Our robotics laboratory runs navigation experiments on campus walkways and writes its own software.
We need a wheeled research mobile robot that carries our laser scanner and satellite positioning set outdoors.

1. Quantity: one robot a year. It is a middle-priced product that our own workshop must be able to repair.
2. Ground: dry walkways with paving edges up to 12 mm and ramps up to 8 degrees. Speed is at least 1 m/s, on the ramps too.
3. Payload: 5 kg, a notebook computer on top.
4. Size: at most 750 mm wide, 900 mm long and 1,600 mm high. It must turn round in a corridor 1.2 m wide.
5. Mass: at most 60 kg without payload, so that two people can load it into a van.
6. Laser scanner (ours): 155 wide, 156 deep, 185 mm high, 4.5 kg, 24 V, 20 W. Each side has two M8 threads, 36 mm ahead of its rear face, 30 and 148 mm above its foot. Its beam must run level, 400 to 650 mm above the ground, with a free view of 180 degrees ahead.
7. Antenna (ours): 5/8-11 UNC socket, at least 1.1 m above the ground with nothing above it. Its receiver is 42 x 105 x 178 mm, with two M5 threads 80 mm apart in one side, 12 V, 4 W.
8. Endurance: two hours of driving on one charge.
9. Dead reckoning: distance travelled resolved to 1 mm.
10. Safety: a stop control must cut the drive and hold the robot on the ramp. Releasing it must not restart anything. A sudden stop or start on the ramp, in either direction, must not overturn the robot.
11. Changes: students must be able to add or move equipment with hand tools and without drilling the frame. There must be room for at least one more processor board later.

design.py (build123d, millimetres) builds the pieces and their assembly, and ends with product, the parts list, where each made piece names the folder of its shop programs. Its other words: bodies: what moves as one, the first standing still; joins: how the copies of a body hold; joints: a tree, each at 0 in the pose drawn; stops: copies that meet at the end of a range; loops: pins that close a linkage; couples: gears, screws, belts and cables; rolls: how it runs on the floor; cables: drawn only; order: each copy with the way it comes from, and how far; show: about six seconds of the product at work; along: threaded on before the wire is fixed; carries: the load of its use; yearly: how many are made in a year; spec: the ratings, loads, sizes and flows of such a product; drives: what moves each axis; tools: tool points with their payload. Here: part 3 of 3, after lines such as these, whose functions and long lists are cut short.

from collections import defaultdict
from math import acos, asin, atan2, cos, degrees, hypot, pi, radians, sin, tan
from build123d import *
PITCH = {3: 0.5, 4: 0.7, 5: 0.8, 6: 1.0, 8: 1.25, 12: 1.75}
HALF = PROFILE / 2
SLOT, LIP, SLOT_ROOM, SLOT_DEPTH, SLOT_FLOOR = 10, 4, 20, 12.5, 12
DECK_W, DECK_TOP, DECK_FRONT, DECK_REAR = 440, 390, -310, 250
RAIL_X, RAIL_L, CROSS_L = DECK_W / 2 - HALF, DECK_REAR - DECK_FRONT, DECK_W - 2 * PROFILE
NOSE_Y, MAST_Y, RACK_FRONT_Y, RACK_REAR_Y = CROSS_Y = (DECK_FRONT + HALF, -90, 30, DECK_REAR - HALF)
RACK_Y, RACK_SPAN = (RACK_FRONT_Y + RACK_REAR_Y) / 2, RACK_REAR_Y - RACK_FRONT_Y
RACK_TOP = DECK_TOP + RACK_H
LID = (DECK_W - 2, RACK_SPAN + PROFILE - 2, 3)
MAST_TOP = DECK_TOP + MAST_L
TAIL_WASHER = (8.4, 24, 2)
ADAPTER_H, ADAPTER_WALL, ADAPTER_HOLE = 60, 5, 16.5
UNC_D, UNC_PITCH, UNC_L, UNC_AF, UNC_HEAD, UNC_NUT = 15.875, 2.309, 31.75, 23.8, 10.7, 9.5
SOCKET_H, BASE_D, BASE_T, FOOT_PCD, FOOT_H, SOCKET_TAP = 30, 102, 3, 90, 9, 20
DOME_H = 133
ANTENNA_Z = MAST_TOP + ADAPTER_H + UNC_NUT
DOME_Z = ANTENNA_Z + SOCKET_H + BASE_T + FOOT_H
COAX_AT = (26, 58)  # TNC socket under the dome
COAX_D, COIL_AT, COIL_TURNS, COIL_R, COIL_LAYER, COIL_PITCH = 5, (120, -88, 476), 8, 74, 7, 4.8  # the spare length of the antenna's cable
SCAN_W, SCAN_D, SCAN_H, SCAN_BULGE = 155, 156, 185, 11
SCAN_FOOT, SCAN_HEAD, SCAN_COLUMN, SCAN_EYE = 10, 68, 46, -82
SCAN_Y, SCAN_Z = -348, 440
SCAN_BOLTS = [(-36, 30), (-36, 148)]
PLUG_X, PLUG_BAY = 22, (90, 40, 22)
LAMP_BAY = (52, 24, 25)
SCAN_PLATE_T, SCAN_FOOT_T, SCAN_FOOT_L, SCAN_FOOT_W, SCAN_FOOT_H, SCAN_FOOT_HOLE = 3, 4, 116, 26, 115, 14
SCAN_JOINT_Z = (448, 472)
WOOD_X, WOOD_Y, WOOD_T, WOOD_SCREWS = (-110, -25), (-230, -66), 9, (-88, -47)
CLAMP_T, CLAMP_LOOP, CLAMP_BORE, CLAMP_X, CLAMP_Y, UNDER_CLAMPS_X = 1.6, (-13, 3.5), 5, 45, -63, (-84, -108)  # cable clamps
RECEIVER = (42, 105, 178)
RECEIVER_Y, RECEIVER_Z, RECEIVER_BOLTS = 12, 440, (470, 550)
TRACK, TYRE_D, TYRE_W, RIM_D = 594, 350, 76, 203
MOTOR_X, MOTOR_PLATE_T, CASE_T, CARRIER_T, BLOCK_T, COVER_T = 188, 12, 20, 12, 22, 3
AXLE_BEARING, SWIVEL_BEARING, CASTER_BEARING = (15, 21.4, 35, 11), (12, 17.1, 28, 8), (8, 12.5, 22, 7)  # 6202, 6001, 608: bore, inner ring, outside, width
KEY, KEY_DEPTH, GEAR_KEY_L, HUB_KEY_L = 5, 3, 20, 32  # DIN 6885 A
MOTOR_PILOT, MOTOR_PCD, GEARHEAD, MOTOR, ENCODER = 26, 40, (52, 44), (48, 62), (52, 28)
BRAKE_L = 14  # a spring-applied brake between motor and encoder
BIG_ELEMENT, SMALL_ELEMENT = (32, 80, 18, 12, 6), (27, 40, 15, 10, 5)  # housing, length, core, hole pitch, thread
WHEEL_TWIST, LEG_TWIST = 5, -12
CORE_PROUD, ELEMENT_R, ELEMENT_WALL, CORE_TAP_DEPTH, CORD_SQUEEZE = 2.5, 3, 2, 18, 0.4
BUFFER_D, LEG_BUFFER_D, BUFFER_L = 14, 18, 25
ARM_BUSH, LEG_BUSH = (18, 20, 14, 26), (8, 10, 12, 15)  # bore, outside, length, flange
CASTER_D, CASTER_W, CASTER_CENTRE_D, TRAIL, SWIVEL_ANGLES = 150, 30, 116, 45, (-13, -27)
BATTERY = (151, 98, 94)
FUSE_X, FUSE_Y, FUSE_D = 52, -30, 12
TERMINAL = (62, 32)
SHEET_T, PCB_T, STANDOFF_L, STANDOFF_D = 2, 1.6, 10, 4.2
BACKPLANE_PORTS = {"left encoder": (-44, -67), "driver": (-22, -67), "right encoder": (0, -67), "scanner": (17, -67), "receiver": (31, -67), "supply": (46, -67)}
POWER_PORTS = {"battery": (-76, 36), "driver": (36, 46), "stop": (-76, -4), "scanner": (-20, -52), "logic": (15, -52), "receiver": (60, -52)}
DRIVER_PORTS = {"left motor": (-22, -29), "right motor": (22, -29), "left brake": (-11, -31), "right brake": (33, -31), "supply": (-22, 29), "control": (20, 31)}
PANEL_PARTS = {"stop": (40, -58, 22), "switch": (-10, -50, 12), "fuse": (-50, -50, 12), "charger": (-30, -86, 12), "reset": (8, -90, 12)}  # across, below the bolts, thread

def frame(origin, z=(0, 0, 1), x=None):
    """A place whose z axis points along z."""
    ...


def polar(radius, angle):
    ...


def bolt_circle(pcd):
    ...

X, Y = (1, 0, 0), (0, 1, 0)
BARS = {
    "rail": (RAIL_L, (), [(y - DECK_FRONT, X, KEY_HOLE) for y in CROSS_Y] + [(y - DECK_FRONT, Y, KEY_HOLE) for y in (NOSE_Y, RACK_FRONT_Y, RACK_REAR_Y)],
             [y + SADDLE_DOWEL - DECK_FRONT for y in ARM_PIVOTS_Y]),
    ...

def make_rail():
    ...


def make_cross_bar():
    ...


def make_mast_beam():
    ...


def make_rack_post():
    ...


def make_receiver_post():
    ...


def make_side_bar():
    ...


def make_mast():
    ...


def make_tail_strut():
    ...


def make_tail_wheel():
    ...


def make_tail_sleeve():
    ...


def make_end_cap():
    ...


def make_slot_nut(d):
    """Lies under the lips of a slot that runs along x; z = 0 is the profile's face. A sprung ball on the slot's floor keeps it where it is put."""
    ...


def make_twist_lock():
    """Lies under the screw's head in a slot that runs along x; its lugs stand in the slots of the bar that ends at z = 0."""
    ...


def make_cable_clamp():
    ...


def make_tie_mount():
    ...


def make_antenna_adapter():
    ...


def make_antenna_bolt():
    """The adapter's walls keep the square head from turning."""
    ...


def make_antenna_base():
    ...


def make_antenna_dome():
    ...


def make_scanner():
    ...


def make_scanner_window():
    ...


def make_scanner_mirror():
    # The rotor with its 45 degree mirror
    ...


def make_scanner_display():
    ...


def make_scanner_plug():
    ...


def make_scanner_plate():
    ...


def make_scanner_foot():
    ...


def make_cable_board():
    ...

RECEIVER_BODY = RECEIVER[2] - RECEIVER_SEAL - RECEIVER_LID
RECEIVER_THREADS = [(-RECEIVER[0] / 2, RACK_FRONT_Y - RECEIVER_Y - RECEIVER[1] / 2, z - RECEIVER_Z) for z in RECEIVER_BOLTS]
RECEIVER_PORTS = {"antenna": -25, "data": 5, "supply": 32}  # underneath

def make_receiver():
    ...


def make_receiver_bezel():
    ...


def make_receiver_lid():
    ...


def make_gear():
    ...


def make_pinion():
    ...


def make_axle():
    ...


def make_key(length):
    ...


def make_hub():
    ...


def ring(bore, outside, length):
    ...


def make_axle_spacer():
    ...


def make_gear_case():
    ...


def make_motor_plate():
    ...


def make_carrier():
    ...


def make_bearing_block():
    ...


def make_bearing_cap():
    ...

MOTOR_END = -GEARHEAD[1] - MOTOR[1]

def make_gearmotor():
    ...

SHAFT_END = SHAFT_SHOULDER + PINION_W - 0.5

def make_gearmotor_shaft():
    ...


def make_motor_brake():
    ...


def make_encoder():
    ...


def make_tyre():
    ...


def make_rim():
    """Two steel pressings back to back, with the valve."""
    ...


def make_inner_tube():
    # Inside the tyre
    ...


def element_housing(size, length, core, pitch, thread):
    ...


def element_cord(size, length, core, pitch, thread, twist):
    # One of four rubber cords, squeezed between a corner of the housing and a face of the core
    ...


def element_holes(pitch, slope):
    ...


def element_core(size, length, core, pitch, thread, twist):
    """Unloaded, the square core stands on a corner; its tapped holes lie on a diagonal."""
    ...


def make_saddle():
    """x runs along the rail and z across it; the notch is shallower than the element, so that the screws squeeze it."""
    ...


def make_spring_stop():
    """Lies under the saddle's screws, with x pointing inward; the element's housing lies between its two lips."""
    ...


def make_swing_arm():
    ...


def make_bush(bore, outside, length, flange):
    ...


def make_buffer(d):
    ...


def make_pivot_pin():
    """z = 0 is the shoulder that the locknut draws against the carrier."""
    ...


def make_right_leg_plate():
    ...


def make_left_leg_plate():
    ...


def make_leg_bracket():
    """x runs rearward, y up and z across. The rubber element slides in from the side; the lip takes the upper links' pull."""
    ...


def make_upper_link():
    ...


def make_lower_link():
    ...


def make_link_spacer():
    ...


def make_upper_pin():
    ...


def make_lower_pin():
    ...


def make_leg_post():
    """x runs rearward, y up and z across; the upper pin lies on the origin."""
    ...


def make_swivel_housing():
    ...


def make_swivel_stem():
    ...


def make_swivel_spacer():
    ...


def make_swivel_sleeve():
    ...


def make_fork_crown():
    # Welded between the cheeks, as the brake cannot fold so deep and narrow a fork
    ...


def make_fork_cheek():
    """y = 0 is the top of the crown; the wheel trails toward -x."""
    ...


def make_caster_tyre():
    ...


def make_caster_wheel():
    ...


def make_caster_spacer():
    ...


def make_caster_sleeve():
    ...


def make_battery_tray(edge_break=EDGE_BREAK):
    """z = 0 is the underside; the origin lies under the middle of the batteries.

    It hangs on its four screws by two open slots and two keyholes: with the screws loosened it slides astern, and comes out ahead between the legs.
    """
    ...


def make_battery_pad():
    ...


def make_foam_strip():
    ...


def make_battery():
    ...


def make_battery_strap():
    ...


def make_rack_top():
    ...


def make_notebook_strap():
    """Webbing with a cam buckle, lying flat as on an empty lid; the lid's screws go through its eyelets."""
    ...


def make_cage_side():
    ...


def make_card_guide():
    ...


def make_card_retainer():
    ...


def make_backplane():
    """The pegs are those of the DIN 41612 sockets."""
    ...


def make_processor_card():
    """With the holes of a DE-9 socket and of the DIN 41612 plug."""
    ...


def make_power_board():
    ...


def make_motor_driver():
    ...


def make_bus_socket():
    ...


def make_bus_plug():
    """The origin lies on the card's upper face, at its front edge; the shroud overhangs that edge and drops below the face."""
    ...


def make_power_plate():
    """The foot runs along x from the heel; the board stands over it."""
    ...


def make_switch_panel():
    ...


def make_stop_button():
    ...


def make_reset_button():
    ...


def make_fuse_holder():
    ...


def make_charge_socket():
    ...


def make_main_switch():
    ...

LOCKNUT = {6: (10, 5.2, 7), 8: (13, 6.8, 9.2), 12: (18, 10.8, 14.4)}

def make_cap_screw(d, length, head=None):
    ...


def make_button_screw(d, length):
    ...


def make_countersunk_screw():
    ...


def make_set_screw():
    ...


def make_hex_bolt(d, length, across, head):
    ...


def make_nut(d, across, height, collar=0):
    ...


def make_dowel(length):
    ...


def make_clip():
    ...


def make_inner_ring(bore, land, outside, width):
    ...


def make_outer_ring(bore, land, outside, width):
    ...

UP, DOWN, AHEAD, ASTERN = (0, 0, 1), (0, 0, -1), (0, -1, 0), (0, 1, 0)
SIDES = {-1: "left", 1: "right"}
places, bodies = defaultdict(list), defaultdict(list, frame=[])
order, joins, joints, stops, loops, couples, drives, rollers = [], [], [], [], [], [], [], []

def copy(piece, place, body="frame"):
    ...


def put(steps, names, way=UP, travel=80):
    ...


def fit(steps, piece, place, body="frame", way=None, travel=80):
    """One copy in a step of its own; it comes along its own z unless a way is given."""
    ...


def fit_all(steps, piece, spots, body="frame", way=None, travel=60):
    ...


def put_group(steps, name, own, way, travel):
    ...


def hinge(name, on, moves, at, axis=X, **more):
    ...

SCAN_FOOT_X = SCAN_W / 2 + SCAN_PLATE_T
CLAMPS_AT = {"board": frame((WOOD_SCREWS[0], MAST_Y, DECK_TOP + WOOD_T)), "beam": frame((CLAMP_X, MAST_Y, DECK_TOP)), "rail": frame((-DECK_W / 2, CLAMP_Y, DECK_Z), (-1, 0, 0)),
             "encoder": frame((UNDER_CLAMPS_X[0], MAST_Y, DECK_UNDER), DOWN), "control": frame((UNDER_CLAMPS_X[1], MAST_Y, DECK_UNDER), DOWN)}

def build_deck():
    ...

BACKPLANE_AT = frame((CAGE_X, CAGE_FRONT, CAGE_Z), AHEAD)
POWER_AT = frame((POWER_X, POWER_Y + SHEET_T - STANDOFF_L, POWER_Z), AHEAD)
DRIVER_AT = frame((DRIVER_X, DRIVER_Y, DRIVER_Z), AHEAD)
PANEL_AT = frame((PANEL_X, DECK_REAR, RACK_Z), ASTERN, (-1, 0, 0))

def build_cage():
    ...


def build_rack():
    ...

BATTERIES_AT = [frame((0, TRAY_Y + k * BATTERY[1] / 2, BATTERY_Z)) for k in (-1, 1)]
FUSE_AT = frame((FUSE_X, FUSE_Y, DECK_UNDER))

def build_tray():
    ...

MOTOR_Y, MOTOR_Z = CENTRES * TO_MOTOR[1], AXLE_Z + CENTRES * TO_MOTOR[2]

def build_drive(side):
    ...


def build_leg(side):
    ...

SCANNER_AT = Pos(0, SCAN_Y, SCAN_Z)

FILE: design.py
RECEIVER_AT = Pos((DECK_W + RECEIVER[0]) / 2, RECEIVER_Y + RECEIVER[1] / 2, RECEIVER_Z)


def build_sensors():
    fit(order, "Cable board", Pos(0, 0, DECK_TOP))
    fit(order, "Screw M6x20", frame((WOOD_SCREWS[1], MAST_Y, DECK_TOP + WOOD_T)))
    for on, place in CLAMPS_AT.items():
        fit(order, "Cable clamp", place, travel=20)
        fit(order, "Screw M6x20" if on == "board" else "Screw M6x12", place * Pos(0, 0, CLAMP_T), travel=25)
    steps = []
    mirror_at = SCANNER_AT * Pos(0, SCAN_EYE, SCAN_H - SCAN_HEAD)
    unit = put(steps, [copy("Scanner", SCANNER_AT), copy("Scanner mirror", mirror_at, "mirror"), copy("Scanner window", SCANNER_AT * Pos(0, SCAN_EYE)),
                       copy("Scanner display", SCANNER_AT * Pos(0, LAMP_BAY[1] - SCAN_D, SCAN_H - LAMP_BAY[2])),
                       *[copy("Scanner plug", SCANNER_AT * Pos(side * PLUG_X, -PLUG_BAY[1] / 2, SCAN_H - PLUG_BAY[2])) for side in SIDES]])
    for side in SIDES:
        out = (side, 0, 0)
        fit(steps, "Scanner plate", frame((min(side * SCAN_W / 2, side * SCAN_FOOT_X), 0, 0), X), way=out)
        fit_all(steps, "Screw M8x12", [frame((side * SCAN_FOOT_X, SCAN_Y + y, SCAN_Z + z), out) for y, z in SCAN_BOLTS])
        fit(steps, "Scanner foot", frame((side * SCAN_FOOT_X, NOSE_Y, DECK_TOP), UP, out), way=out)
        fit_all(steps, "Screw M6x16", [frame((side * (SCAN_FOOT_X + SCAN_FOOT_T), NOSE_Y, z), out) for z in SCAN_JOINT_Z])
        fit_all(steps, "Locknut M6", [frame((side * SCAN_W / 2, NOSE_Y, z), (-side, 0, 0)) for z in SCAN_JOINT_Z], travel=25)
    put_group(order, "scanner", steps, UP, 80)
    fit_all(order, "Screw M6x12", [frame((side * (SCAN_FOOT_X + SCAN_FOOT_HOLE), NOSE_Y, DECK_TOP + SCAN_FOOT_T)) for side in SIDES], travel=25)
    hinge("scanner mirror", "frame", "mirror", mirror_at.position, UP)
    drives.append({"joint": "scanner mirror", "by": unit[:2], "rated": 0.02, "peak": 0.05, "speed": 75 * 360, "brake": False})

    lid_at = RECEIVER_AT * Pos(0, 0, RECEIVER_BODY)
    put(order, [copy("Receiver", RECEIVER_AT), copy("Receiver bezel", lid_at), copy("Receiver lid", lid_at)], X)
    fit_all(order, "Cap screw M5x35", [frame((RAIL_X - HALF + SLOT_DEPTH, RACK_FRONT_Y, z), (-1, 0, 0)) for z in RECEIVER_BOLTS], travel=50)

    top = MAST_TOP + ADAPTER_H
    fit(order, "Antenna adapter", Pos(0, MAST_Y, MAST_TOP + ADAPTER_H / 2))
    fit(order, "Low head screw", frame((0, MAST_Y, MAST_TOP + ADAPTER_WALL)))
    order.append({"put": [copy("Antenna bolt", frame((0, MAST_Y, top - ADAPTER_WALL), DOWN))], "path": [[0, 0, -UNC_L - 0.1], [0, -60, 0]]})
    fit(order, "Antenna nut", frame((0, MAST_Y, top)))
    put(order, [copy("Antenna base", Location((0, MAST_Y, ANTENNA_Z), (0, 0, 0))), copy("Antenna dome", Pos(0, MAST_Y, DOME_Z))])


build_deck()
build_cage()
build_rack()
for hand_side in SIDES:
    build_drive(hand_side)
    build_leg(hand_side)
build_tray()
build_sensors()

# ======== Wiring
# 24 V: two 12 V 12 Ah blocks in series -> fuse 25 A on their tray -> run-off-charge switch -> power board; 2.5 mm2 red and black,
#     with insulated receptacles. In its other position the switch joins the batteries to the charge socket, through a fuse of 5 A.
# 24 V drives, 9 A running and 18 A peak: power board fuse 20 A -> relay 30 A -> motor driver; 2.5 mm2 red and black.
# Stop: the button breaks the loop that a small relay holds itself by. That drops the drives' relay and, as a second channel, the READY line,
#     which shuts both bridges, applies both brakes and tells the processors. Releasing it starts nothing: the reset button must close the loop
#     again, which it can only through the drives' relay at rest, and the locomotion card then waits for a new command.
#     The driver's capacitors are charged through 47 ohm before that relay closes. Both buttons share one plug on the power board.
#     The loop is fed from behind the drives' fuse, so a blown fuse stops the robot as the button does.
# Motors, 4.5 A rated and 9 A peak each: one bridge of the driver each, by a 2 x 1 mm2 lead that hangs in a loop.
#     The locomotion card holds the 9 A; comparators on the driver cut each bridge at 10 A.
# Brakes, 24 V 0.25 A each: one output of the driver each, by a lead beside the motor's. Springs apply them whenever the bridges are off.
# 24 V scanner, 1 A: power board fuse 2 A -> right scanner plug. Its serial line runs from the left plug to the backplane.
# 5 V logic, 3 A at most: converter on the power board -> backplane -> three processor cards and both encoders. READY is its lead's third core.
# 12 V, 1.6 A at most: converter on the power board -> receiver, which feeds the antenna through the coaxial cable.
# Encoders: 5 V and channels A and B from each motor to the locomotion card, by way of the backplane.
# Driver control: four pulse-width lines, enable, READY and two current signals of 0.2 V an ampere, by way of the backplane.
# Receiver data: serial line to the serial card, by way of the backplane.
# Every socket on the power board is of a different kind, so that no lead fits another voltage.

RED, BLACK, GREY, SAGE = "#b8242c rubber", "black rubber", "#8c8c8c rubber", "#8f9c86 rubber"


def cable(d, finish, *points):
    """Points lie on the frame unless they name another body."""
    return {"d": d, "finish": finish, "through": [[p[0], list(p[1])] if isinstance(p[0], str) else ["frame", list(p)] for p in points]}


def port(place, ports, name, shift=0, lead=20):
    """From a plug's pin out along the plug."""
    x, y = ports[name]
    return [tuple((place * Pos(x + shift, y, PCB_T + z)).position) for z in (0, lead)]


def power(name, shift=0, lead=20):
    return port(POWER_AT, POWER_PORTS, name, shift, lead)


def bus(name, shift=0):
    return port(BACKPLANE_AT, BACKPLANE_PORTS, name, shift)


def driver(name, shift=0):
    return port(DRIVER_AT, DRIVER_PORTS, name, shift)


def panel(name, depth, across=0, up=0):
    x, y, _ = PANEL_PARTS[name]
    return [tuple((PANEL_AT * Pos(x + across, y + up, -depth - z)).position) for z in (0, 14)]


def terminal(battery, end):
    return [tuple((BATTERIES_AT[battery] * Pos(TERMINAL[0], end * TERMINAL[1], BATTERY[2] + 6 + z)).position) for z in (0, 9)]


def fuse(across):
    return [tuple((FUSE_AT * Pos(across, 0, -42 - z)).position) for z in (0, 14)]


def clamp(on):
    return [tuple((CLAMPS_AT[on] * Pos(CLAMP_LOOP[0], y, CLAMP_LOOP[1])).position) for y in (13, 6, -6, -13)]


def receiver(name):
    return [tuple((RECEIVER_AT * Pos(0, RECEIVER_PORTS[name], -8 - z)).position) for z in (0, 14)]


def scanner(side):
    return [(side * PLUG_X, SCAN_Y - PLUG_BAY[1] / 2 + y, SCAN_Z + SCAN_H + 22 + z) for y, z in ((0, 0), (10, 14), (34, 14))]


def on_motor(side, x, reach):
    return [(f"{SIDES[side]} carrier", (side * x, MOTOR_Y - reach - y, MOTOR_Z)) for y in (20, 0)]


def coil():
    points = []
    for k in range(8 * COIL_TURNS - 3):
        x, z = polar(COIL_R - COIL_LAYER * (k // 8 % 3), 180 - 45 * k)
        points.append((COIL_AT[0] + x, COIL_AT[1] + COIL_PITCH * k / 8, COIL_AT[2] + z))
    return points


def tie(angle, finish):
    place = Pos(COIL_AT) * Rot(0, -angle, 0) * Pos(COIL_R - COIL_LAYER, COIL_PITCH * ((COIL_TURNS - 1) / 2 + (180 - angle) / 360))
    across, along = COIL_LAYER + COAX_D, (COIL_TURNS - 1) * COIL_PITCH / 2 + COAX_D
    loop = [(1, 0), (0.8, 0.85), (0, 1), (-0.8, 0.85), (-1, 0), (-0.8, -0.85), (0, -1), (0.8, -0.85), (1, -0.05)]
    return cable(2, finish, *[tuple((place * Pos(i * across, j * along)).position) for i, j in loop])


LEAD_X, BRAKE_X, ENCODER_X = (MOTOR_X + MOTOR_END + x for x in (8, -BRAKE_L / 2, -BRAKE_L - 14.5))
ENCODER_REACH = ENCODER[0] / 2 + 6
cables = [
    cable(4, RED, *terminal(0, 1), (62, -166, 343), *terminal(1, -1)[::-1]),
    cable(4, RED, *terminal(1, 1), (74, -84, 343), (87, -77, 333), (88, -58, 305), (78, -40, 284), (62, -31, 282), *fuse(2.5)[::-1]),
    cable(4, RED, *fuse(-2.5), (36, -35, 280), (-30, -48, 290), (-76, -48, 322), (-83, -44, 358), (-62, -34, 394), (-43, -20, 416), (-46, 30, 450), (-46, 110, 470), (50, 150, 490), (100, 188, 536), *panel("switch", 24)[::-1]),
    cable(4, RED, *panel("switch", 24, 0, 10), (70, 160, 560), (-20, 120, 556), (-44, 70, 548), (-40, 28, 540), (-18, 20, 530), *power("battery", -3.6)[::-1]),
    cable(4, BLACK, *terminal(0, -1), (70, -237, 343), (90, -190, 341), (96, -120, 334), (97, -62, 338), (84, -32, 380), (48, -22, 425), (22, -2, 490), (2, 18, 522), *power("battery", 3.6)[::-1]),
    cable(3, RED, *panel("switch", 24, 0, -10), (116, 188, 530), (134, 182, 536), *panel("fuse", 39, 0, 3)[::-1]),
    cable(3, RED, *panel("fuse", 39, 0, -2), (141, 184, 524), (130, 198, 510), *panel("charger", 17, 0, 2.5)[::-1]),
    cable(3, BLACK, *panel("charger", 17, 0, -2.5), (100, 170, 470), (-20, 130, 440), (-38, 70, 428), (-34, 6, 412), (20, -14, 396), (88, -24, 366), (104, -62, 334), (103, -120, 330), (97, -190, 337), (75, -240, 341), *terminal(0, -1)[::-1]),
    cable(4, GREY, *panel("stop", 42), (30, 150, 520), (-35, 110, 500), (-44, 60, 492), (-36, 24, 488), (-18, 22, 486), *power("stop", -2.5)[::-1]),
    cable(4, GREY, *panel("reset", 21), (40, 156, 504), (-38, 112, 492), (-47, 60, 484), (-38, 18, 480), (-14, 15, 483), *power("stop", 2.5)[::-1]),
    cable(4, RED, *power("driver", -3.6), (85, 10, 525), (20, -15, 495), (-55, -42, 455), (-105, -65, 420), (-122, -112, 402), (-124, -138, 350), (-113, -205, 322), (-103, -262, 314), (-99, -298, 314), (-87, -314, 315), (-72, -312, 317), *driver("supply", -3.6)[::-1]),
    cable(4, BLACK, *power("driver", 3.6), (92, 4, 516), (22, -22, 486), (-52, -48, 446), (-100, -70, 412), (-116, -114, 398), (-117, -138, 346), (-108, -205, 314), (-102, -262, 306), (-99, -302, 306), (-85, -321, 310), (-65, -316, 315), *driver("supply", 3.6)[::-1]),
    cable(6, GREY, *driver("left motor"), (-58, -316, 240), (-45, -313, 190), (-37, -264, 100), (-62, -223, 79), (-87, -185, 78), (-90, -140, 87), *on_motor(-1, LEAD_X, MOTOR[0] / 2)),
    cable(6, GREY, *driver("right motor"), (-20, -316, 238), (-30, -296, 185), (-30, -235, 155), (-8, -168, 115), (56, -144, 100), *on_motor(1, LEAD_X, MOTOR[0] / 2)),
    cable(3, GREY, *driver("left brake"), (-50, -313, 242), (-39, -311, 190), (-31, -262, 101), (-55, -221, 80), (-74, -185, 79), (-75, -140, 87), *on_motor(-1, BRAKE_X, MOTOR[0] / 2)),
    cable(3, GREY, *driver("right brake"), (-11, -313, 240), (-24, -295, 186), (-24, -236, 152), (-4, -168, 108), (48, -140, 94), *on_motor(1, BRAKE_X, MOTOR[0] / 2)),
    cable(5, SAGE, *bus("left encoder"), (-166, -4, 436), (-182, -18, 458), (-204, -12, 440), (-216, -16, 418), (-228, -44, 402), *clamp("rail")[::-1], (-212, -80, 339), (-160, -76, 322), (-122, -78, 200), (-80, -128, 135), (-58, -132, 98), *on_motor(-1, ENCODER_X, ENCODER_REACH)),
    cable(5, SAGE, *bus("right encoder"), (-122, 0, 440), (-104, -18, 462), (-92, -34, 425), (-95, -46, 362), *clamp("encoder")[::-1], (-92, -140, 338), (-55, -200, 330), (20, -214, 328), (76, -222, 327), (90, -250, 320), (80, -282, 310), (44, -292, 296), (24, -286, 240), (36, -225, 150), (50, -140, 108), *on_motor(1, ENCODER_X, ENCODER_REACH)),
    cable(5, SAGE, *bus("driver"), (-144, -2, 436), (-130, -26, 468), (-114, -44, 430), (-118, -50, 362), *clamp("control")[::-1], (-110, -132, 334), (-102, -210, 332), (-100, -270, 327), (-94, -310, 328), (-60, -328, 328), (-27, -317, 321), *driver("control")[::-1]),
    cable(4, RED, *power("logic"), (70, 16, 432), (0, 2, 426), (-56, 4, 418), *bus("supply")[::-1]),
    cable(5, RED, *power("scanner"), (42, 0, 428), (33, -48, 404), *clamp("beam"), (32, -150, 415), (30, -240, 520), (26, -296, 625), *scanner(1)[::-1]),
    cable(5, BLACK, *scanner(-1), (-30, -296, 620), (-48, -262, 490), (-72, -215, 412), (-99, -160, 404), *clamp("board")[::-1], (-90, -34, 408), (-96, 4, 412), *bus("scanner")[::-1]),
    cable(4, BLACK, *receiver("supply"), (226, 104, 402), (196, 100, 404), (177, 72, 412), (168, 34, 424), (142, 24, 434), *power("receiver")[::-1]),
    cable(4, GREY, *receiver("data"), (222, 80, 400), (170, 100, 402), (20, 100, 402), (-40, 80, 404), (-50, 30, 404), (-62, 4, 406), (-82, 6, 412), *bus("receiver")[::-1]),
    cable(COAX_D, BLACK, (COAX_AT[0], MAST_Y + COAX_AT[1], DOME_Z - FOOT_H), (26, -33, 1210), (22, -50, 1160), (6, -60, 1110), (0, -74, 1050), (0, -75, 1000), (0, -75, 800), (0, -75, 620), (0, -74, 560), (4, -58, 500),
          (24, -58, 440), (42, -84, 445), *coil(), (192, -48, 438), (210, -38, 404), (230, -12, 390), (239, 24, 393), *receiver("antenna")[::-1]),
    tie(90, BLACK),
    tie(0, "#1f5fc8 plastic"),
]

# ======== The pieces


def made(folder, material, finish):
    return {"folder": folder, "material": material, "finish": finish}


def bought(name, finish, material, grams, threads=()):
    return {"bought": name, "finish": finish, "material": material, "grams": grams, **({"threads": list(threads)} if threads else {})}


def thread(d, start, end, male=False, pitch=None):
    return {"male": male, "d": d, "pitch": pitch or PITCH[d], "from": list(start), "to": list(end)}


def element_threads(size, length, core, pitch, d, twist):
    end = length / 2 + CORE_PROUD
    return [thread(d, (x, y, k * end), (x, y, k * (end - CORE_TAP_DEPTH))) for x, y in element_holes(pitch, twist) for k in (-1, 1)]


EXTRUDED, PLATE, SHEET, STAINLESS = "aluminium 6063-T6", "aluminium 6061-T6", "aluminium 5052-H32", "stainless steel 303"
SCANNER = "laser scanner SICK LMS200, 24 V 20 W, with mirror motor and plugs"
GEARMOTOR = "DC servo gearmotor 24 V 80 W, planetary 14:1, with 500 line encoder and spring-applied brake 24 V 6 W 0.2 Nm"
WHEEL = "pneumatic wheel 3.00-8 on a split steel rim"
CASTER = "caster wheel 150 x 30, grey rubber on a PP centre, for 608 bearings"
GPS, ANTENNA = "DGPS receiver, 12 V 4 W", "GPS and beacon antenna, 5/8-11 socket"
BIG_SPRING, SMALL_SPRING = "rubber torsion spring element 18 x 80, core tapped M6", "rubber torsion spring element 15 x 40, core tapped M5"

pieces = {
    **{name.replace("_", " ").capitalize(): made(name, EXTRUDED, "aluminium") for name in BARS},
    "Antenna adapter": made("antenna_adapter", EXTRUDED, "aluminium"),
    "Scanner plate": made("scanner_plate", SHEET, "aluminium"),
    "Scanner foot": made("scanner_foot", SHEET, "aluminium"),
    "Cable board": made("cable_board", "plywood", "maple"),
    "Gear": made("gear", "aluminium 7075-T6", "aluminium"),
    "Pinion": made("pinion", "steel C45", "blackened steel"),
    "Swivel stem": made("swivel_stem", "alloy steel 42CrMo4", "blackened steel"),
    "Pivot pin": made("pivot_pin", "alloy steel 42CrMo4", "blackened steel"),
    "Upper pin": made("upper_pin", "stainless steel 420", "stainless steel"),
    "Lower pin": made("lower_pin", "stainless steel 420", "stainless steel"),
    "Axle": made("axle", "steel C45", "blackened steel"),
    **{name: made(name.lower().replace(" ", "_"), PLATE, "aluminium") for name in (
        "Hub", "Gear case", "Motor plate", "Carrier", "Bearing block", "Saddle", "Swing arm", "Left leg plate", "Right leg plate",
        "Leg bracket", "Upper link", "Lower link", "Leg post", "Link spacer")},
    **{name: made(name.lower().replace(" ", "_"), STAINLESS, "stainless steel") for name in (
        "Axle spacer", "Swivel housing", "Swivel spacer", "Swivel sleeve", "Caster spacer", "Caster sleeve", "Tail sleeve")},
    **{name: made(name.lower().replace(" ", "_"), SHEET, "aluminium") for name in (
        "Bearing cap", "Battery strap", "Cage side", "Card retainer", "Power plate", "Switch panel", "Spring stop")},
    "Battery tray": made("battery_tray", SHEET, "black paint"),
    "Rack top": made("rack_top", "acrylic", "clear"),
    "Fork crown": made("fork_crown", "structural steel S355", "zinc steel"),
    "Fork cheek": made("fork_cheek", "structural steel S355", "zinc steel"),
    "Battery pad": made("battery_pad", "rubber EPDM", "black rubber"),
    "Card guide": made("card_guide", "acetal (POM)", "white plastic"),
    "Backplane": made("backplane", "FR4", "#17482a plastic"),
    "Processor card": made("processor_card", "FR4", "#17482a plastic"),
    "Power board": made("power_board", "FR4", "#7a4316 plastic"),
    "Motor driver": made("motor_driver", "FR4", "#34408a plastic"),

    "Scanner": bought(SCANNER, "#1e96e6 paint", "aluminium", 3950, [thread(8, (k * SCAN_W / 2, y, z), (k * (SCAN_W / 2 - 12), y, z)) for k in SIDES for y, z in SCAN_BOLTS]),
    "Scanner window": bought(SCANNER, "#121212 plastic", "PC", 250),
    "Scanner mirror": bought(SCANNER, "chrome", "aluminium", 160),
    "Scanner display": bought(SCANNER, "#3a3d3c plastic", "PC", 20),
    "Scanner plug": bought(SCANNER, "black plastic", "PA6", 60),
    "Antenna dome": bought(ANTENNA, "white plastic", "ASA", 400),
    "Antenna base": bought(ANTENNA, "#3c3c38 paint", "aluminium", 150, [thread(UNC_D, (0, 0, 0), (0, 0, SOCKET_TAP), pitch=UNC_PITCH)]),
    "Antenna bolt": bought("square head bolt 5/8-11 UNC x 1 1/4", "stainless steel", "stainless steel", 90, [thread(UNC_D, (0, 0, 0), (0, 0, -UNC_L), True, UNC_PITCH)]),
    "Antenna nut": bought("hexagon jam nut 5/8-11 UNC", "stainless steel", "stainless steel", 22, [thread(UNC_D, (0, 0, 0), (0, 0, UNC_NUT), pitch=UNC_PITCH)]),
    "Low head screw": bought("low head cap screw DIN 7984 M8 x 20", "blackened steel", "steel", 11, [thread(8, (0, 0, 0), (0, 0, -20), True)]),
    "Receiver": bought(GPS, "#f2d500 paint", "aluminium", 700, [thread(5, p, (p[0] + 10, *p[1:])) for p in RECEIVER_THREADS]),
    "Receiver bezel": bought(GPS, "black plastic", "ABS", 30),
    "Receiver lid": bought(GPS, "#f2d500 paint", "aluminium", 25),
    "Gearmotor": bought(GEARMOTOR, "#262626 paint", "steel", 1150, [thread(5, (*p, 0), (*p, -11)) for p in bolt_circle(MOTOR_PCD)]),
    "Gearmotor shaft": bought(GEARMOTOR, "steel", "steel", 55, [thread(4, (0, 0, SHAFT_END), (0, 0, SHAFT_END - 11))]),
    "Motor brake": bought(GEARMOTOR, "#262626 paint", "steel", 150),
    "Encoder": bought(GEARMOTOR, "black plastic", "PC", 70),
    "Tyre": bought(WHEEL, "#2e302e rubber", "rubber", 850),
    "Inner tube": bought(WHEEL, "black rubber", "rubber", 180),
    "Rim": bought(WHEEL, "#c8402a paint", "steel", 800),
    "Caster tyre": bought(CASTER, "#4e514c rubber", "rubber", 220),
    "Caster wheel": bought(CASTER, "#a9aca8 plastic", "PP", 130),
    "Tail wheel": bought("anti-tip wheel 80 x 25, PP with a soft tread, plain bore 12", "#4e514c plastic", "PP", 75),
    "Wheel spring": bought(BIG_SPRING, "#1d5a9e paint", "steel", 144),
    "Wheel spring cord": bought(BIG_SPRING, "black rubber", "rubber", 8),
    "Wheel spring core": bought(BIG_SPRING, "aluminium", "aluminium", 70, element_threads(*BIG_ELEMENT, WHEEL_TWIST)),
    "Leg spring": bought(SMALL_SPRING, "#1d5a9e paint", "steel", 60),
    "Leg spring cord": bought(SMALL_SPRING, "black rubber", "rubber", 3),
    "Leg spring core": bought(SMALL_SPRING, "aluminium", "aluminium", 25, element_threads(*SMALL_ELEMENT, LEG_TWIST)),
    "Buffer": bought("rubber buffer on a steel sleeve, 6 x 14 x 25", "black rubber", "rubber", 7),
    "Leg buffer": bought("rubber buffer on a steel sleeve, 6 x 18 x 25", "black rubber", "rubber", 10),
    "Arm bush": bought("flanged bronze bush 18 x 20 x 15", "bronze", "bronze", 10),
    "Leg bush": bought("flanged bronze bush 8 x 10 x 13", "bronze", "bronze", 4),
    "Gear key": bought("parallel key DIN 6885 A 5 x 5 x 20", "steel", "steel", 4),
    "Hub key": bought("parallel key DIN 6885 A 5 x 5 x 32", "steel", "steel", 6),
    "Wide washer M8": bought("wide washer 8.4 x 24 x 2", "zinc steel", "steel", 6),
    "Wide washer M6": bought("wide washer 6.4 x 18 x 1.6", "zinc steel", "steel", 3),
    "Wide washer M4": bought("wide washer 4.3 x 15 x 1", "zinc steel", "steel", 1),
    "End cap": bought("end cap for 40 x 40 profile, black", "#222222 plastic", "PA6", 7),
    **{f"Slot nut M{d}": bought(f"T-slot nut M{d} for slot 10, with spring ball", "zinc steel", "steel", 15, [thread(d, (0, 0, -1), (0, 0, -LIP - 5))]) for d in (6, 8)},
    "Twist lock": bought("anti-twist plate for slot 10", "zinc steel", "steel", 14),
    "Cable clamp": bought("P cable clamp for 5 mm cable, hole 6.6", "black plastic", "PA6", 1),
    "Tie mount": bought("self-adhesive cable tie mount, 18 round", "#3a3d3c plastic", "PA6", 1),
    "Notebook strap": bought("polyamide webbing strap 25 x 1.5 with cam buckle and an eyelet at each end, 400 to 500 between them", "black plastic", "PA6", 40),
    "Foam strip": bought("self-adhesive foam strip 14 x 3, 140 long", "black rubber", "foam", 1),
    "Battery": bought("sealed lead-acid battery 12 V 12 Ah", "#1c1c1e plastic", "ABS", 3700),
    "Bus socket": bought("DIN 41612 B/2 socket, 32 ways", "#c8c8c0 plastic", "PBT", 7),
    "Bus plug": bought("DIN 41612 B/2 angled plug, 32 ways", "#c8c8c0 plastic", "PBT", 8),
    "Stop button": bought("latching emergency stop switch, 22 mm, normally closed, 24 V 3 A", "red plastic", "PA6", 55, [thread(22, (0, 0, 0), (0, 0, -14), True, 1.5)]),
    "Reset button": bought("push button, 12 mm, momentary, normally open, 24 V 2 A", "blue plastic", "PA6", 10, [thread(12, (0, 0, 0), (0, 0, -14), True, 1)]),
    **{name: bought(f"panel fuse holder with fuse {amps} A", "black plastic", "bakelite", 15, [thread(FUSE_D, (0, 0, 0), (0, 0, -14), True, 1)]) for name, amps in (("Main fuse", 25), ("Charge fuse", 5))},
    "Charge socket": bought("keyed charging socket, 2 poles, 24 V 5 A", "chrome", "brass", 10, [thread(12, (0, 0, 0), (0, 0, -14), True, 1)]),
    "Main switch": bought("toggle switch, run-off-charge, 24 V 25 A", "chrome", "brass", 30, [thread(12, (0, 0, 0), (0, 0, 12), True, 1)]),
    "Panel nut M12": bought("panel nut M12 x 1", "chrome", "brass", 2, [thread(12, (0, 0, 0), (0, 0, 3), pitch=1)]),
    "Panel nut M22": bought("panel nut M22 x 1.5", "black plastic", "PA6", 2, [thread(22, (0, 0, 0), (0, 0, 5), pitch=1.5)]),

    "Frame screw": {"bought": "ISO7380 M8x20"},
    **{name: {"bought": "ISO7380 " + name.split()[-1]} for name in places if name.startswith("Screw M")},
    **{name: {"bought": "ISO4762 " + name.split()[-1]} for name in places if name.startswith("Cap screw M")},
    **{name: {"bought": "ISO4017 " + name.split()[-1]} for name in places if name.startswith("Bolt M")},
    **{name: {"bought": "ISO7040 " + name.split()[-1]} for name in places if name.startswith("Locknut M")},
    **{name: {"bought": "ISO2338 " + name.split()[-1]} for name in places if name.startswith("Dowel")},
    **{f"{name} bearing {which} ring": {"bought": f"BEARING {size}"} for name, size in (("Axle", 6202), ("Swivel", 6001), ("Caster", 608)) for which in ("inner", "outer")},
    "Motor screw": {"bought": "ISO10642 M5x20"},
    "Set screw": {"bought": "ISO4026 M8x20"},
    "Washer M8": {"bought": "ISO7089 M8"},
    "Washer M12": {"bought": "ISO7089 M12"},
    "E-clip": {"bought": "DIN6799 6"},
    "Standoff": {"bought": f"STANDOFF M3x{STANDOFF_L}"},
}
for name, piece in pieces.items():
    if piece.get("bought", "").startswith(("ISO7380", "ISO4762", "DIN6799")) and name != "Cap screw M6x10":
        piece["finish"] = "zinc steel"


def copies(name, shape):
    return [place * shape for place in places[name]]


if __name__ == "__main__":
    assembly = Compound(children=[
        *copies("Rail", make_rail()),  # Rail
        *copies("Cross bar", make_cross_bar()),  # Cross bar
        *copies("Mast beam", make_mast_beam()),  # Mast beam
        *copies("Rack post", make_rack_post()),  # Rack post
        *copies("Receiver post", make_receiver_post()),  # Receiver post
        *copies("Side bar", make_side_bar()),  # Side bar
        *copies("Mast", make_mast()),  # Mast
        *copies("Tail strut", make_tail_strut()),  # Tail strut
        *copies("Antenna adapter", make_antenna_adapter()),  # Antenna adapter
        *copies("Scanner plate", make_scanner_plate()),  # Scanner plate
        *copies("Scanner foot", make_scanner_foot()),  # Scanner foot
        *copies("Cable board", make_cable_board()),  # Cable board
        *copies("Gear", make_gear()),  # Gear
        *copies("Pinion", make_pinion()),  # Pinion
        *copies("Swivel stem", make_swivel_stem()),  # Swivel stem
        *copies("Pivot pin", make_pivot_pin()),  # Pivot pin
        *copies("Axle", make_axle()),  # Axle
        *copies("Hub", make_hub()),  # Hub
        *copies("Gear case", make_gear_case()),  # Gear case
        *copies("Motor plate", make_motor_plate()),  # Motor plate
        *copies("Carrier", make_carrier()),  # Carrier
        *copies("Bearing block", make_bearing_block()),  # Bearing block
        *copies("Saddle", make_saddle()),  # Saddle
        *copies("Swing arm", make_swing_arm()),  # Swing arm
        *copies("Left leg plate", make_left_leg_plate()),  # Left leg plate
        *copies("Right leg plate", make_right_leg_plate()),  # Right leg plate
        *copies("Leg bracket", make_leg_bracket()),  # Leg bracket
        *copies("Upper link", make_upper_link()),  # Upper link
        *copies("Lower link", make_lower_link()),  # Lower link
        *copies("Leg post", make_leg_post()),  # Leg post
        *copies("Link spacer", make_link_spacer()),  # Link spacer
        *copies("Axle spacer", make_axle_spacer()),  # Axle spacer
        *copies("Upper pin", make_upper_pin()),  # Upper pin
        *copies("Lower pin", make_lower_pin()),  # Lower pin
        *copies("Swivel housing", make_swivel_housing()),  # Swivel housing
        *copies("Swivel spacer", make_swivel_spacer()),  # Swivel spacer
        *copies("Swivel sleeve", make_swivel_sleeve()),  # Swivel sleeve
        *copies("Caster spacer", make_caster_spacer()),  # Caster spacer
        *copies("Caster sleeve", make_caster_sleeve()),  # Caster sleeve
        *copies("Tail sleeve", make_tail_sleeve()),  # Tail sleeve
        *copies("Bearing cap", make_bearing_cap()),  # Bearing cap
        *copies("Battery strap", make_battery_strap()),  # Battery strap
        *copies("Cage side", make_cage_side()),  # Cage side
        *copies("Card retainer", make_card_retainer()),  # Card retainer
        *copies("Power plate", make_power_plate()),  # Power plate
        *copies("Switch panel", make_switch_panel()),  # Switch panel
        *copies("Spring stop", make_spring_stop()),  # Spring stop
        *copies("Battery tray", make_battery_tray()),  # Battery tray
        *copies("Rack top", make_rack_top()),  # Rack top
        *copies("Fork crown", make_fork_crown()),  # Fork crown
        *copies("Fork cheek", make_fork_cheek()),  # Fork cheek
        *copies("Battery pad", make_battery_pad()),  # Battery pad
        *copies("Card guide", make_card_guide()),  # Card guide
        *copies("Backplane", make_backplane()),  # Backplane
        *copies("Processor card", make_processor_card()),  # Processor card
        *copies("Power board", make_power_board()),  # Power board
        *copies("Motor driver", make_motor_driver()),  # Motor driver
        *copies("Scanner", make_scanner()),  # Scanner
        *copies("Scanner window", make_scanner_window()),  # Scanner window
        *copies("Scanner mirror", make_scanner_mirror()),  # Scanner mirror
        *copies("Scanner display", make_scanner_display()),  # Scanner display
        *copies("Scanner plug", make_scanner_plug()),  # Scanner plug
        *copies("Antenna dome", make_antenna_dome()),  # Antenna dome
        *copies("Antenna base", make_antenna_base()),  # Antenna base
        *copies("Antenna bolt", make_antenna_bolt()),  # Antenna bolt
        *copies("Antenna nut", make_nut(UNC_D, UNC_AF, UNC_NUT)),  # Antenna nut
        *copies("Low head screw", make_cap_screw(8, 20, 5)),  # Low head screw
        *copies("Receiver", make_receiver()),  # Receiver
        *copies("Receiver bezel", make_receiver_bezel()),  # Receiver bezel
        *copies("Receiver lid", make_receiver_lid()),  # Receiver lid
        *copies("Gearmotor", make_gearmotor()),  # Gearmotor
        *copies("Gearmotor shaft", make_gearmotor_shaft()),  # Gearmotor shaft
        *copies("Motor brake", make_motor_brake()),  # Motor brake
        *copies("Encoder", make_encoder()),  # Encoder
        *copies("Tyre", make_tyre()),  # Tyre
        *copies("Inner tube", make_inner_tube()),  # Inner tube
        *copies("Rim", make_rim()),  # Rim
        *copies("Caster tyre", make_caster_tyre()),  # Caster tyre
        *copies("Caster wheel", make_caster_wheel()),  # Caster wheel
        *copies("Tail wheel", make_tail_wheel()),  # Tail wheel
        *copies("Wheel spring", element_housing(*BIG_ELEMENT)),  # Wheel spring
        *copies("Wheel spring cord", element_cord(*BIG_ELEMENT, WHEEL_TWIST)),  # Wheel spring cord
        *copies("Wheel spring core", element_core(*BIG_ELEMENT, WHEEL_TWIST)),  # Wheel spring core
        *copies("Leg spring", element_housing(*SMALL_ELEMENT)),  # Leg spring
        *copies("Leg spring cord", element_cord(*SMALL_ELEMENT, LEG_TWIST)),  # Leg spring cord
        *copies("Leg spring core", element_core(*SMALL_ELEMENT, LEG_TWIST)),  # Leg spring core
        *copies("Buffer", make_buffer(BUFFER_D)),  # Buffer
        *copies("Leg buffer", make_buffer(LEG_BUFFER_D)),  # Leg buffer
        *copies("Arm bush", make_bush(*ARM_BUSH)),  # Arm bush
        *copies("Leg bush", make_bush(*LEG_BUSH)),  # Leg bush
        *copies("Gear key", make_key(GEAR_KEY_L)),  # Gear key
        *copies("Hub key", make_key(HUB_KEY_L)),  # Hub key
        *copies("Wide washer M8", ring(*TAIL_WASHER)),  # Wide washer M8
        *copies("Wide washer M6", ring(6.4, 18, 1.6)),  # Wide washer M6
        *copies("Wide washer M4", ring(4.3, 15, 1)),  # Wide washer M4
        *copies("End cap", make_end_cap()),  # End cap
        *copies("Slot nut M6", make_slot_nut(6)),  # Slot nut M6
        *copies("Slot nut M8", make_slot_nut(8)),  # Slot nut M8
        *copies("Twist lock", make_twist_lock()),  # Twist lock
        *copies("Cable clamp", make_cable_clamp()),  # Cable clamp
        *copies("Tie mount", make_tie_mount()),  # Tie mount
        *copies("Notebook strap", make_notebook_strap()),  # Notebook strap
        *copies("Foam strip", make_foam_strip()),  # Foam strip
        *copies("Battery", make_battery()),  # Battery
        *copies("Bus socket", make_bus_socket()),  # Bus socket
        *copies("Bus plug", make_bus_plug()),  # Bus plug
        *copies("Stop button", make_stop_button()),  # Stop button
        *copies("Reset button", make_reset_button()),  # Reset button
        *copies("Main fuse", make_fuse_holder()),  # Main fuse
        *copies("Charge fuse", make_fuse_holder()),  # Charge fuse
        *copies("Charge socket", make_charge_socket()),  # Charge socket
        *copies("Main switch", make_main_switch()),  # Main switch
        *copies("Panel nut M12", make_nut(12, 15, 3)),  # Panel nut M12
        *copies("Panel nut M22", make_nut(22, 27, 5)),  # Panel nut M22
        *copies("Frame screw", make_button_screw(8, 20)),  # Frame screw
        *copies("Screw M4x12", make_button_screw(4, 12)),  # Screw M4x12
        *copies("Screw M6x12", make_button_screw(6, 12)),  # Screw M6x12
        *copies("Screw M3x10", make_button_screw(3, 10)),  # Screw M3x10
        *copies("Screw M6x16", make_button_screw(6, 16)),  # Screw M6x16
        *copies("Screw M4x10", make_button_screw(4, 10)),  # Screw M4x10
        *copies("Screw M8x25", make_button_screw(8, 25)),  # Screw M8x25
        *copies("Screw M6x20", make_button_screw(6, 20)),  # Screw M6x20
        *copies("Screw M8x12", make_button_screw(8, 12)),  # Screw M8x12
        *copies("Cap screw M8x110", make_cap_screw(8, 110)),  # Cap screw M8x110
        *copies("Cap screw M8x55", make_cap_screw(8, 55)),  # Cap screw M8x55
        *copies("Cap screw M6x35", make_cap_screw(6, 35)),  # Cap screw M6x35
        *copies("Cap screw M6x25", make_cap_screw(6, 25)),  # Cap screw M6x25
        *copies("Cap screw M5x40", make_cap_screw(5, 40)),  # Cap screw M5x40
        *copies("Cap screw M6x16", make_cap_screw(6, 16)),  # Cap screw M6x16
        *copies("Cap screw M5x25", make_cap_screw(5, 25)),  # Cap screw M5x25
        *copies("Cap screw M6x10", make_cap_screw(6, 10)),  # Cap screw M6x10
        *copies("Cap screw M5x35", make_cap_screw(5, 35)),  # Cap screw M5x35
        *copies("Bolt M8x16", make_hex_bolt(8, 16, 13, 5.3)),  # Bolt M8x16
        *copies("Bolt M8x55", make_hex_bolt(8, 55, 13, 5.3)),  # Bolt M8x55
        *copies("Locknut M6", make_nut(6, *LOCKNUT[6])),  # Locknut M6
        *copies("Locknut M12", make_nut(12, *LOCKNUT[12])),  # Locknut M12
        *copies("Locknut M8", make_nut(8, *LOCKNUT[8])),  # Locknut M8
        *copies("Dowel 6x30", make_dowel(30)),  # Dowel 6x30
        *copies("Dowel 6x40", make_dowel(40)),  # Dowel 6x40
        *copies("Axle bearing inner ring", make_inner_ring(*AXLE_BEARING)),  # Axle bearing inner ring
        *copies("Axle bearing outer ring", make_outer_ring(*AXLE_BEARING)),  # Axle bearing outer ring
        *copies("Swivel bearing inner ring", make_inner_ring(*SWIVEL_BEARING)),  # Swivel bearing inner ring
        *copies("Swivel bearing outer ring", make_outer_ring(*SWIVEL_BEARING)),  # Swivel bearing outer ring
        *copies("Caster bearing inner ring", make_inner_ring(*CASTER_BEARING)),  # Caster bearing inner ring
        *copies("Caster bearing outer ring", make_outer_ring(*CASTER_BEARING)),  # Caster bearing outer ring
        *copies("Motor screw", make_countersunk_screw()),  # Motor screw
        *copies("Set screw", make_set_screw()),  # Set screw
        *copies("Washer M8", ring(8.4, 16, 1.6)),  # Washer M8
        *copies("Washer M12", ring(13, 24, 2.5)),  # Washer M12
        *copies("E-clip", make_clip()),  # E-clip
        *copies("Standoff", ring(3, STANDOFF_D, STANDOFF_L)),  # Standoff
    ])

product = {
    "name": "Yamabico YM2000 outdoor research robot",
    "yearly": 1,
    "pieces": pieces,
    "bodies": dict(bodies),
    "joins": joins,
    "joints": joints,
    "stops": stops,
    "loops": loops,
    "couples": couples,
    "drives": drives,
    "rolls": {"along": list(AHEAD), "wheels": rollers},
    "tools": [{"on": "Rack top-1", "at": [0, RACK_Y, RACK_TOP + LID[2]], "payload_kg": 5}],
    "carries": [{"on": ["Rack top-1"], "newtons": 50}],
    "cables": cables,
    "order": order,
    "show": [
        {"move": {"left swivel": -SWIVEL_ANGLES[0], "right swivel": -SWIVEL_ANGLES[1], "scanner mirror": 360}, "seconds": 0.6},
        {"move": {"roll": -300, "left caster": -229, "right caster": -229, "scanner mirror": 1080}, "seconds": 1.4},
        {"move": {"left swivel": 180 - SWIVEL_ANGLES[0], "right swivel": -180 - SWIVEL_ANGLES[1], "scanner mirror": 1440}, "seconds": 0.8},
        {"move": {"roll": 0, "left caster": -458, "right caster": -458, "left leg": -15, "scanner mirror": 1980}, "seconds": 0.8},
        {"move": {"roll": 300, "left caster": -688, "right caster": -688, "left leg": 0, "scanner mirror": 2520}, "seconds": 0.8},
        {"move": {"roll": 600, "left caster": -917, "right caster": -917, "right leg": -15, "scanner mirror": 3060}, "seconds": 0.8},
        {"move": {"roll": 900, "left caster": -1146, "right caster": -1146, "right leg": 0, "scanner mirror": 3600}, "seconds": 0.8},
    ],
    "spec": {"grams": 45000, "volts": 24, "size": [TRACK + TYRE_W, None, round(DOME_Z + DOME_H)]},
}
